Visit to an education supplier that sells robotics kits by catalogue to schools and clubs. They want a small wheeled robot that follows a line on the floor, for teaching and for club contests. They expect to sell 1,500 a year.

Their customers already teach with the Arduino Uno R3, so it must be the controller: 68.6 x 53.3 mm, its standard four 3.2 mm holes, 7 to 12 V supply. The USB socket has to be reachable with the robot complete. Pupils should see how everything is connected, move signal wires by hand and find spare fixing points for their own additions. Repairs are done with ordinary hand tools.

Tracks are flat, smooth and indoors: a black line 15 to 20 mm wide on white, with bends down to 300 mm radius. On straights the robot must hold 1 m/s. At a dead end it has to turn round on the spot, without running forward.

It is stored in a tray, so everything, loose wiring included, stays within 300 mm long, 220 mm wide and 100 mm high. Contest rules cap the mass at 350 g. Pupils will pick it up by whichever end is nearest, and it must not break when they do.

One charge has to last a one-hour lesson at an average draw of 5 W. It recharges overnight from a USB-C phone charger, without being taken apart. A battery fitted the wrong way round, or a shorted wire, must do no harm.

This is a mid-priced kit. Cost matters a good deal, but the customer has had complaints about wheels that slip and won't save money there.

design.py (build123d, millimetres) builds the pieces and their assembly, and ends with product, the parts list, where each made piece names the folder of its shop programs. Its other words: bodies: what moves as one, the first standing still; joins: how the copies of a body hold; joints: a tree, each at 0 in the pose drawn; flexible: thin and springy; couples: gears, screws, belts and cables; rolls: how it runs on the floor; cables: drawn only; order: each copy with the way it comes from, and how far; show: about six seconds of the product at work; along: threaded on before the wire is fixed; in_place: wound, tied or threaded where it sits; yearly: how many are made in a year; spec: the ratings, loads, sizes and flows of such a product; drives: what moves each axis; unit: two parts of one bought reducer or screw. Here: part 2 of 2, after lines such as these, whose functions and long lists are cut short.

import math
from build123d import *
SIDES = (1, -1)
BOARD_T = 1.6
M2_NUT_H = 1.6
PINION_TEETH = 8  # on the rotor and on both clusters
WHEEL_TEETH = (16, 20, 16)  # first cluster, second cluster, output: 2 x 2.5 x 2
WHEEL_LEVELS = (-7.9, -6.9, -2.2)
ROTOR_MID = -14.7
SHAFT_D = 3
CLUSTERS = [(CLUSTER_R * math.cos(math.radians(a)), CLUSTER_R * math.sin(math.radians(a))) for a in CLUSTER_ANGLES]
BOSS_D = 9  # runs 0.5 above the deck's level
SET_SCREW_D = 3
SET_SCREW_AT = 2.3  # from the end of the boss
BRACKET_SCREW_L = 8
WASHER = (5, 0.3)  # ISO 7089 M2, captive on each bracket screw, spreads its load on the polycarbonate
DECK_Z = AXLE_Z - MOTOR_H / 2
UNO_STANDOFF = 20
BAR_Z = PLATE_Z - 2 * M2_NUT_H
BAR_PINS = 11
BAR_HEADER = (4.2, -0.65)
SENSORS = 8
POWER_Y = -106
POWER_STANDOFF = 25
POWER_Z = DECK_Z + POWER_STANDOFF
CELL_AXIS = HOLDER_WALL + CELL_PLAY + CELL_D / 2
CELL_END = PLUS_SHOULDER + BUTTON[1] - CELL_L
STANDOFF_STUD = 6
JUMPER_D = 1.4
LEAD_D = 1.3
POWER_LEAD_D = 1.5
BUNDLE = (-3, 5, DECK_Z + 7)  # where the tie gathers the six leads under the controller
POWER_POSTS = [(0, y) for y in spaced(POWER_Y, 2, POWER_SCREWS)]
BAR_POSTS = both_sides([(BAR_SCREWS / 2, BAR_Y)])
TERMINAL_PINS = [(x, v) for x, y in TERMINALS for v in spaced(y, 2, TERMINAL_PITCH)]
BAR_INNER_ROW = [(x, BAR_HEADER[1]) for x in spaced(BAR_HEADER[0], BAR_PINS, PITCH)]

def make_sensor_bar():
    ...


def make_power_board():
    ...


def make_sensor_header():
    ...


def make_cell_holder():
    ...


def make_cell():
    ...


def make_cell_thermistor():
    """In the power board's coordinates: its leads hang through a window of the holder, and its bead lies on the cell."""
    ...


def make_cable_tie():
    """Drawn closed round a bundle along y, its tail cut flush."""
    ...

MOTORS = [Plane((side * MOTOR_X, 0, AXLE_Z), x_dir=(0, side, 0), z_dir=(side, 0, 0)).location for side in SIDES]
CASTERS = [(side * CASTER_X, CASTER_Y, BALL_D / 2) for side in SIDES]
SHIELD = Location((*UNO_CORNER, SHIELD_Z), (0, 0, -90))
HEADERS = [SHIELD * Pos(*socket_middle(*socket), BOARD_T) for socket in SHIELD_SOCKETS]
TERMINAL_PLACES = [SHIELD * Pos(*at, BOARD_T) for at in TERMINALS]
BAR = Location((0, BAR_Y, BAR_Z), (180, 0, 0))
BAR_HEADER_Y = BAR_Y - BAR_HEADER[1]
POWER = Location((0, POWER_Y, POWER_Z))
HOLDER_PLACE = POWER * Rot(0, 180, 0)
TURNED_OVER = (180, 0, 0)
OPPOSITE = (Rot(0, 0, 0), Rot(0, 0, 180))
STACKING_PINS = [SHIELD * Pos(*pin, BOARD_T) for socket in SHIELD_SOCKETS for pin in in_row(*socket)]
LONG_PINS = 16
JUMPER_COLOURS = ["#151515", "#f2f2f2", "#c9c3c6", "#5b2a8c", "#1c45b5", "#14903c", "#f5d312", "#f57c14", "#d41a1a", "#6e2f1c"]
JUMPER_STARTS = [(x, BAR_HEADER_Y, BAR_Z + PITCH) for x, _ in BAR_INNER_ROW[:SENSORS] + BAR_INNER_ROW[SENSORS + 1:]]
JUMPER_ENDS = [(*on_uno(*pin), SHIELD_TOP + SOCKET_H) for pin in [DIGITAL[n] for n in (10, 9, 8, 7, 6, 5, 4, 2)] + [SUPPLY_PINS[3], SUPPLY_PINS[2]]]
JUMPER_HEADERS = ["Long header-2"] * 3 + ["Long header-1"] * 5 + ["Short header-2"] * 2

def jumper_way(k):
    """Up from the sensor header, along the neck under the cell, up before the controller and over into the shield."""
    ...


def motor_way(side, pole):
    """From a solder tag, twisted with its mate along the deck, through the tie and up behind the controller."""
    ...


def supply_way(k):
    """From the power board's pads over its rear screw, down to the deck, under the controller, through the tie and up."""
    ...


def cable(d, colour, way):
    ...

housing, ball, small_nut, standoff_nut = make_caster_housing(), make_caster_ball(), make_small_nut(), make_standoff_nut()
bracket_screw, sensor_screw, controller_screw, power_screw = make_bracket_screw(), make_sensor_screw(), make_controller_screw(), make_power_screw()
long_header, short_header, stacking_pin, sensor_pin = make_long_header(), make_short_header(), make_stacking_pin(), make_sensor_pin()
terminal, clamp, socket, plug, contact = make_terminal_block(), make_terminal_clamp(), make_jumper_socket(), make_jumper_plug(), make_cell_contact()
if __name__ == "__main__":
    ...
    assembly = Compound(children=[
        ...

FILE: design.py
        *[place * long_header for place in HEADERS[:2]],  # Long header
        *[place * stacking_pin for place in STACKING_PINS[:LONG_PINS]],  # Long header pin
        *[place * short_header for place in HEADERS[2:]],  # Short header
        *[place * stacking_pin for place in STACKING_PINS[LONG_PINS:]],  # Short header pin
        *[place * terminal for place in TERMINAL_PLACES],  # Terminal block
        *[SHIELD * Pos(*at, BOARD_T) * clamp for at in TERMINAL_PINS],  # Terminal clamp
        BAR * make_sensor_bar(),  # Sensor bar-1
        Location((BAR_HEADER[0], BAR_HEADER_Y, BAR_Z)) * make_sensor_header(),  # Sensor header-1
        *[Location((x, BAR_HEADER_Y, BAR_Z)) * sensor_pin for x, _ in BAR_INNER_ROW],  # Sensor header pin
        *[Location((*at, BAR_Z - BOARD_T), TURNED_OVER) * sensor_screw for at in BAR_POSTS],  # Sensor screw
        *[Location((*at, z)) * small_nut for z in (BAR_Z, BAR_Z + M2_NUT_H, DECK_Z) for at in BAR_POSTS],  # Sensor nut
        POWER * make_power_board(),  # Power board-1
        POWER * make_cell_thermistor(),  # Cell thermistor-1
        HOLDER_PLACE * make_cell_holder(),  # Cell holder-1
        *[HOLDER_PLACE * turn * contact for turn in OPPOSITE],  # Cell contact
        Location((0, POWER_Y + CELL_END, POWER_Z - CELL_AXIS), (-90, 0, 0)) * make_cell(),  # Cell-1
        *[Location((*at, POWER_Z + BOARD_T)) * power_screw for at in POWER_POSTS],  # Power screw
        *[Location(at) * socket for at in JUMPER_STARTS],  # Jumper socket
        *[Location(at, (0, 0, 90)) * plug for at in JUMPER_ENDS],  # Jumper plug
        Location(BUNDLE) * make_cable_tie(),  # Cable tie-1
    ])


def copies(name, *numbers):
    return [f"{name}-{n}" for n in numbers]


def share(name, n, count):
    """The copies that belong to the nth unit, which has count of them."""
    return copies(name, *range((n - 1) * count + 1, n * count + 1))


def thread(male, d, pitch, start, end):
    return {"male": male, "d": d, "pitch": pitch, "from": list(start), "to": list(end)}


def standoff_entry(length, grams):
    return {"bought": f"male-female hexagon standoff M3 x {length} + 6, 5.5 across flats, brass", "material": "brass", "finish": "brass", "grams": grams,
            "threads": [thread(True, 3, 0.5, (0, 0, -0.75), (0, 0, -STANDOFF_STUD)), thread(False, 3, 0.5, (0, 0, length), (0, 0, length - STANDOFF_STUD))]}


def hinge(name, at):
    return {"name": name, "type": "hinge", "on": "chassis", "moves": name, "at": list(at), "axis": [1, 0, 0]}


GEARMOTOR = "brushed DC gear motor N20 with 10:1 spur gearbox, 12 V, 1500 rpm, 0.6 A at stall"
CONTROLLER = "Arduino Uno R3 controller board, ATmega328P and CH340, 7 to 12 V"
HOLDER_NAME = "battery holder 1 x 18650, polarised, 77 x 21 x 21, solder pins, 3.7 V 8 A"
TERMINAL_NAME = "terminal block, 2 poles, pcb 3.5 mm, 1 mm2, 10 A"
JUMPER_NAME = "end of a female to male jumper wire, 2.54 mm, 300 mm, 1 A"
MOTOR_PARTS = ["Gearbox frame", "Motor can", "Motor end cap", "Motor rotor", "First gear", "Second gear", "Output shaft"]
HANDS = [("left", 1, 1), ("right", 2, -1)]  # name, copy, side
STAGES = [("second gear", "wheel", "Second gear", "Output shaft", 2), ("first gear", "second gear", "First gear", "Second gear", 1), ("rotor", "first gear", "Motor rotor", "First gear", 0)]
JUMPERS = range(1, len(JUMPER_COLOURS) + 1)
HEADER_UNITS = [[f"{size} header-{n}", *share(f"{size} header pin", n, ways)] for size, ways in (("Long", 8), ("Short", 6)) for n in (1, 2)]
TERMINAL_UNITS = [[f"Terminal block-{n}", *share("Terminal clamp", n, 2)] for n in (1, 2, 3)]
SENSOR_PINS = share("Sensor header pin", 1, BAR_PINS)
CELL_CONTACTS = copies("Cell contact", 1, 2)
FROM_ABOVE, FROM_BELOW = {"from": [0, 0, 1], "travel": 30}, {"from": [0, 0, -1], "travel": 30}

product = {
    "name": "Arduino line-following robot",
    "yearly": 1500,
    "pieces": {
        "Chassis plate": {"folder": "chassis_plate", "material": "polycarbonate", "finish": "#d40a0a plastic"},
        "Wheel hub": {"folder": "wheel_hub", "material": "aluminium 6061-T6", "finish": "aluminium", "threads": [thread(False, SET_SCREW_D, 0.5, (0, BOSS_D / 2, SET_SCREW_AT), (0, SHAFT_D / 2, SET_SCREW_AT))]},
        "Tyre": {"folder": "tyre", "material": "silicone", "finish": "#ff6414 plastic"},
        "Motor bracket": {"folder": "motor_bracket", "material": "ABS", "finish": "white plastic"},
        "Caster housing": {"folder": "caster_housing", "material": "PA6", "finish": "#f3dfe0 plastic"},
        "Motor shield": {"folder": "motor_shield", "material": "FR4", "finish": "#c01818 plastic"},
        "Sensor bar": {"folder": "sensor_bar", "material": "FR4", "finish": "#c01818 plastic"},
        "Power board": {"folder": "power_board", "material": "FR4", "finish": "black plastic"},
        "Caster ball": {"bought": "ground plastic ball 10 mm", "material": "acetal (POM)", "finish": "white plastic", "grams": 0.7},
        "Gearbox frame": {"bought": GEARMOTOR, "material": "brass", "finish": "brass", "grams": 2.2},
        "Motor can": {"bought": GEARMOTOR, "material": "steel", "finish": "nickel", "grams": 2.2},
        "Motor magnet": {"bought": GEARMOTOR, "material": "ferrite", "finish": "dark grey paint", "grams": 0.55},
        "Motor end cap": {"bought": GEARMOTOR, "material": "PA6-GF30", "finish": "black plastic", "grams": 0.2},
        "Motor brush": {"bought": GEARMOTOR, "material": "phosphor bronze", "finish": "brass", "grams": 0.05},
        "Motor rotor": {"bought": GEARMOTOR, "material": "steel and copper", "finish": "copper", "grams": 2.2},
        "First gear": {"bought": GEARMOTOR, "material": "steel", "finish": "steel", "grams": 0.15},
        "Second gear": {"bought": GEARMOTOR, "material": "steel", "finish": "steel", "grams": 0.3},
        "Output shaft": {"bought": GEARMOTOR, "material": "steel", "finish": "steel", "grams": 0.8},
        "Controller": {"bought": CONTROLLER, "material": "FR4", "finish": "#101c3c plastic", "grams": 12},
        "Controller sockets": {"bought": CONTROLLER, "material": "PBT-GF30", "finish": "black plastic", "grams": 2.5},
        "Controller chips": {"bought": CONTROLLER, "material": "plastic", "finish": "black plastic", "grams": 3},
        "Controller cans": {"bought": CONTROLLER, "material": "steel", "finish": "nickel", "grams": 5},
        "Long header": {"bought": "stacking header, female 1x8, 2.54 mm pitch, 3 A", "material": "PBT-GF30", "finish": "black plastic", "grams": 0.5},
        "Long header pin": {"bought": "stacking header, female 1x8, 2.54 mm pitch, 3 A", "material": "phosphor bronze", "finish": "gold", "grams": 0.04},
        "Short header": {"bought": "stacking header, female 1x6, 2.54 mm pitch, 3 A", "material": "PBT-GF30", "finish": "black plastic", "grams": 0.4},
        "Short header pin": {"bought": "stacking header, female 1x6, 2.54 mm pitch, 3 A", "material": "phosphor bronze", "finish": "gold", "grams": 0.04},
        "Terminal block": {"bought": TERMINAL_NAME, "material": "PA6", "finish": "#35a03a plastic", "grams": 0.3},
        "Terminal clamp": {"bought": TERMINAL_NAME, "material": "brass", "finish": "nickel", "grams": 0.3},
        "Sensor header": {"bought": "pin header 1x11, 2.54 mm pitch, straight", "material": "PBT-GF30", "finish": "black plastic", "grams": 0.2},
        "Sensor header pin": {"bought": "pin header 1x11, 2.54 mm pitch, straight", "material": "brass", "finish": "gold", "grams": 0.04},
        "Jumper socket": {"bought": "socket " + JUMPER_NAME, "material": "plastic, tinned brass contact", "finish": "black plastic", "grams": 0.15},
        "Jumper plug": {"bought": "pin " + JUMPER_NAME, "material": "plastic, tinned brass contact", "finish": "black plastic", "grams": 0.15},
        "Cell holder": {"bought": HOLDER_NAME, "material": "PP", "finish": "black plastic", "grams": 7},
        "Cell contact": {"bought": HOLDER_NAME, "material": "spring steel, nickel plated", "finish": "nickel", "grams": 0.5, "flexible": True},
        "Cell": {"bought": "lithium-ion cell 18650, button top, 3.7 V 2.5 Ah, 20 A", "material": "steel can, PET sleeve", "finish": "#ecd6da plastic", "grams": 44},
        "Cell thermistor": {"bought": "NTC thermistor 10k, 2.4 mm epoxy bead on leads", "material": "epoxy, tinned steel wire", "finish": "black plastic", "grams": 0.05, "flexible": True},
        "Cable tie": {"bought": "cable tie 2.5 x 100, nylon, 80 N", "material": "pa66", "finish": "black plastic", "grams": 0.3, "flexible": True},
        "Controller standoff": standoff_entry(UNO_STANDOFF, 4.45),
        "Power standoff": standoff_entry(POWER_STANDOFF, 5.6),
        "Controller screw": {"bought": "pan head screw M3 x 6 with 4.5 mm head, cross recess", "material": "steel", "finish": "nickel", "grams": 0.5, "threads": [thread(True, 3, 0.5, (0, 0, 0), (0, 0, -6))]},
        "Power screw": {"bought": "ISO7045 M3x6"},
        "Standoff nut": {"bought": "ISO4032 M3"},
        "Bracket screw": {"bought": "pan head screw M2 x 8 with captive 5 mm washer, ISO 10644, cross recess", "material": "steel", "finish": "zinc steel", "grams": 0.35,
                          "threads": [thread(True, 2, 0.4, (0, 0, 0), (0, 0, WASHER[1] - BRACKET_SCREW_L))]},
        "Bracket nut": {"bought": "ISO4032 M2"},
        "Sensor screw": {"bought": "ISO7045 M2x16"},
        "Sensor nut": {"bought": "ISO4032 M2"},
        "Caster screw": {"bought": "ISO7045 M2x8"},
        "Caster nut": {"bought": "ISO4032 M2"},
        "Set screw, thread lock": {"bought": "ISO4026 M3x3"},  # with a dry nylon patch, since liquid lock would crack the polycarbonate and ABS beside it
    },
    "bodies": {
        "chassis": ["Chassis plate-1"],
        **{f"{hand} wheel": [f"{name}-{n}" for name in ("Output shaft", "Wheel hub", "Tyre", "Set screw, thread lock")] for hand, n, _ in HANDS},
        **{f"{hand} {body}": [f"{piece}-{n}"] for hand, n, _ in HANDS for body, _, piece, _, _ in STAGES},
        **{f"{hand} caster": [f"Caster ball-{n}"] for hand, n, _ in HANDS},
    },
    # Each bracket also clamps its gearbox on the deck, drawn down by its two screws
    "joins": [
        *[[f"Tyre-{n}", f"Wheel hub-{n}", "overmould"] for n in (1, 2)],
        *[[pin, "Motor shield-1", "solder"] for unit in HEADER_UNITS + TERMINAL_UNITS for pin in unit[1:]],
        *[[pin, "Controller sockets-1", "press"] for unit in HEADER_UNITS for pin in unit[1:]],  # spring contacts that unplug by hand
        *[[f"Controller {parts}-1", "Controller-1", "solder"] for parts in ("sockets", "chips", "cans")],
        *[[pin, "Sensor bar-1", "solder"] for pin in SENSOR_PINS],
        *[[contact, "Power board-1", "solder"] for contact in CELL_CONTACTS],
        ["Cell thermistor-1", "Power board-1", "solder"],
        ["Cell-1", "Cell holder-1", "snap"],
        *[[f"Jumper socket-{n}", pin, "press"] for n, pin in zip(JUMPERS, SENSOR_PINS[:SENSORS] + SENSOR_PINS[SENSORS + 1:])],  # spring contacts too
        *[[f"Jumper plug-{n}", header, "press"] for n, header in zip(JUMPERS, JUMPER_HEADERS)],  # spring contacts too
    ],
    "joints": [
        *[hinge(f"{hand} {name}", (place * Pos(at)).position) for (hand, _, _), place in zip(HANDS, MOTORS)
          for name, at in (("wheel", (0, 0, 0)), ("second gear", (*CLUSTERS[1], WHEEL_LEVELS[1])), ("first gear", (*CLUSTERS[0], WHEEL_LEVELS[0])), ("rotor", (0, 0, ROTOR_MID)))],
        # Each ball is snapped past its socket's lip and rolls any way, with 0.1 of play all round
        *[{"name": f"{hand} caster", "type": "ball", "on": "chassis", "moves": f"{hand} caster", "at": list(at), "axis": [1, 0, 0]} for (hand, _, _), at in zip(HANDS, CASTERS)],
    ],
    "couples": [{"follows": f"{hand} {follower}", "drive": f"{hand} {driver}", "ratio": -WHEEL_TEETH[stage] / PINION_TEETH, "between": [f"{pinion}-{n}", f"{wheel}-{n}"], "unit": True}
                for hand, n, _ in HANDS for follower, driver, pinion, wheel, stage in STAGES],
    "drives": [{"joint": f"{hand} wheel", "by": [f"Motor can-{n}", f"Motor rotor-{n}"], "rated": 0.005, "peak": 0.02, "speed": 9000} for hand, n, _ in HANDS],
    "rolls": {"along": [0, -1, 0], "wheels": [[f"{hand} {joint}", f"{piece}-{n}"] for joint, piece in (("wheel", "Tyre"), ("caster.turn", "Caster ball")) for hand, n, _ in HANDS]},
    # Supply rails
    #   3.7 V, 6 A: the cell, through its holder's pins, an 8 A fuse and the protection switches, which open at about 9 A, to the boost converter on the power board.
    #   12 V, 1.5 A: the power board's output behind a resettable 1.5 A fuse and the MOSFET that the slide switch turns on, by the red and black 0.34 mm2 leads to the shield's supply terminal, and by the Vin pin to the controller.
    #   5 V, 0.11 A: the controller's regulator, which loses 0.8 W, to the controller (45 mA), by the 5 V pin to the shield's logic (25 mA), and by the red and brown jumpers to the sensor bar (40 mA).
    #   5 V, 0.5 A: the USB-C socket to the charger, which has a charging and a full lamp and reads the thermistor on the cell.
    # Loads and inputs
    #   Left motor, 0.6 A at stall: bridge B of the L298P (2 A), PWM on D11, direction on D13, by a twisted pair to terminal B.
    #   Right motor, 0.6 A at stall: bridge A, PWM on D3, direction on D12, by a twisted pair to terminal A.
    #   Sensors 1 to 8, from left to right: D2 and D4 to D10, by the orange to black jumpers. A line toward sensor 8 speeds up bridge B, which turns the robot back on to it.
    #   There is no brake, encoder or stop button; the slide switch cuts both drives.
    "cables": [
        *[cable(JUMPER_D, colour, jumper_way(k)) for k, colour in enumerate(JUMPER_COLOURS)],
        *[cable(LEAD_D, colour, motor_way(side, pole)) for side in SIDES for pole, colour in ((1, "#b01414"), (-1, "#151515"))],
        *[cable(POWER_LEAD_D, colour, supply_way(k)) for k, colour in enumerate(("#b01414", "#151515"))],
    ],
    # The M2 screws and nuts are drawn up to 0.05 N m only, since the plate is polycarbonate
    # The leads are soldered to the motors' tags and the power board's pads before those are fitted, and screwed into the terminals before the tie is drawn; they have no steps of their own
    "order": [
        {"put": ["Chassis plate-1"]},
        *[step for hand, n, _ in HANDS for step in (
            {"group": f"{hand} caster", "steps": [{"put": [f"Caster housing-{n}"]}, {"put": [f"Caster ball-{n}"], **FROM_BELOW}]},
            {"put": [f"@{hand} caster"], **FROM_BELOW},
            {"put": share("Caster screw", n, 2), **FROM_BELOW},
            {"put": share("Caster nut", n, 2), **FROM_ABOVE})],
        *[{"put": [f"{name}-{n}" for name in MOTOR_PARTS] + share("Motor magnet", n, 2) + share("Motor brush", n, 2), **FROM_ABOVE} for n in (1, 2)],
        {"put": copies("Motor bracket", 1, 2), **FROM_ABOVE},
        {"put": copies("Bracket nut", 1, 2, 3, 4), **FROM_ABOVE},
        {"put": copies("Bracket screw", 1, 2, 3, 4), **FROM_BELOW},
        {"put": copies("Controller standoff", 1, 2, 3, 4) + copies("Power standoff", 1, 2), **FROM_ABOVE},
        {"put": copies("Standoff nut", 1, 2, 3, 4, 5, 6), **FROM_BELOW},
        {"put": ["Controller-1", "Controller sockets-1", "Controller chips-1", "Controller cans-1"], **FROM_ABOVE},
        {"put": copies("Controller screw", 1, 2, 3, 4), **FROM_ABOVE},
        {"group": "shield", "steps": [
            {"put": ["Motor shield-1"]},
            *[{"put": unit, **FROM_ABOVE} for unit in TERMINAL_UNITS + HEADER_UNITS]]},
        {"put": ["@shield"], **FROM_ABOVE},
        {"group": "sensor bar", "steps": [
            {"put": ["Sensor bar-1"]},
            {"put": ["Sensor header-1", *SENSOR_PINS], **FROM_ABOVE},
            {"put": copies("Sensor screw", 1, 2), **FROM_BELOW},
            {"put": copies("Sensor nut", 1, 2), **FROM_ABOVE},
            {"put": copies("Sensor nut", 3, 4), **FROM_ABOVE}]},
        {"put": ["@sensor bar"], **FROM_BELOW},
        {"put": copies("Sensor nut", 5, 6), **FROM_ABOVE},
        *[{"put": [f"Jumper socket-{n}", f"Jumper plug-{n}"], **FROM_ABOVE} for n in JUMPERS],
        {"group": "power module", "steps": [
            {"put": ["Power board-1"]},
            {"put": ["Cell thermistor-1"], **FROM_BELOW},
            {"put": ["Cell holder-1", *CELL_CONTACTS], **FROM_BELOW},
            {"put": ["Cell-1"], **FROM_BELOW}]},
        {"put": ["@power module"], **FROM_ABOVE},
        {"put": copies("Power screw", 1, 2), **FROM_ABOVE},
        {"put": ["Cable tie-1"], "in_place": "tied"},
        *[step for hand, n, side in HANDS for step in (
            {"group": f"{hand} wheel", "steps": [{"put": [f"Wheel hub-{n}"]}, {"put": [f"Tyre-{n}"], "in_place": "poured"}]},
            {"put": [f"@{hand} wheel"], "from": [side, 0, 0], "travel": 20})],
        {"put": copies("Set screw, thread lock", 1, 2), "from": [0, 1, 0], "travel": 20},
    ],
    "show": [
        {"move": {"roll": 60}, "seconds": 1},
        {"move": {"roll": 0}, "seconds": 1},
        {"move": {"roll": 600}, "seconds": 4},
    ],
    "spec": {"grams": 280, "volts": 3.7, "watts": 5, "run_hours": 1},
}
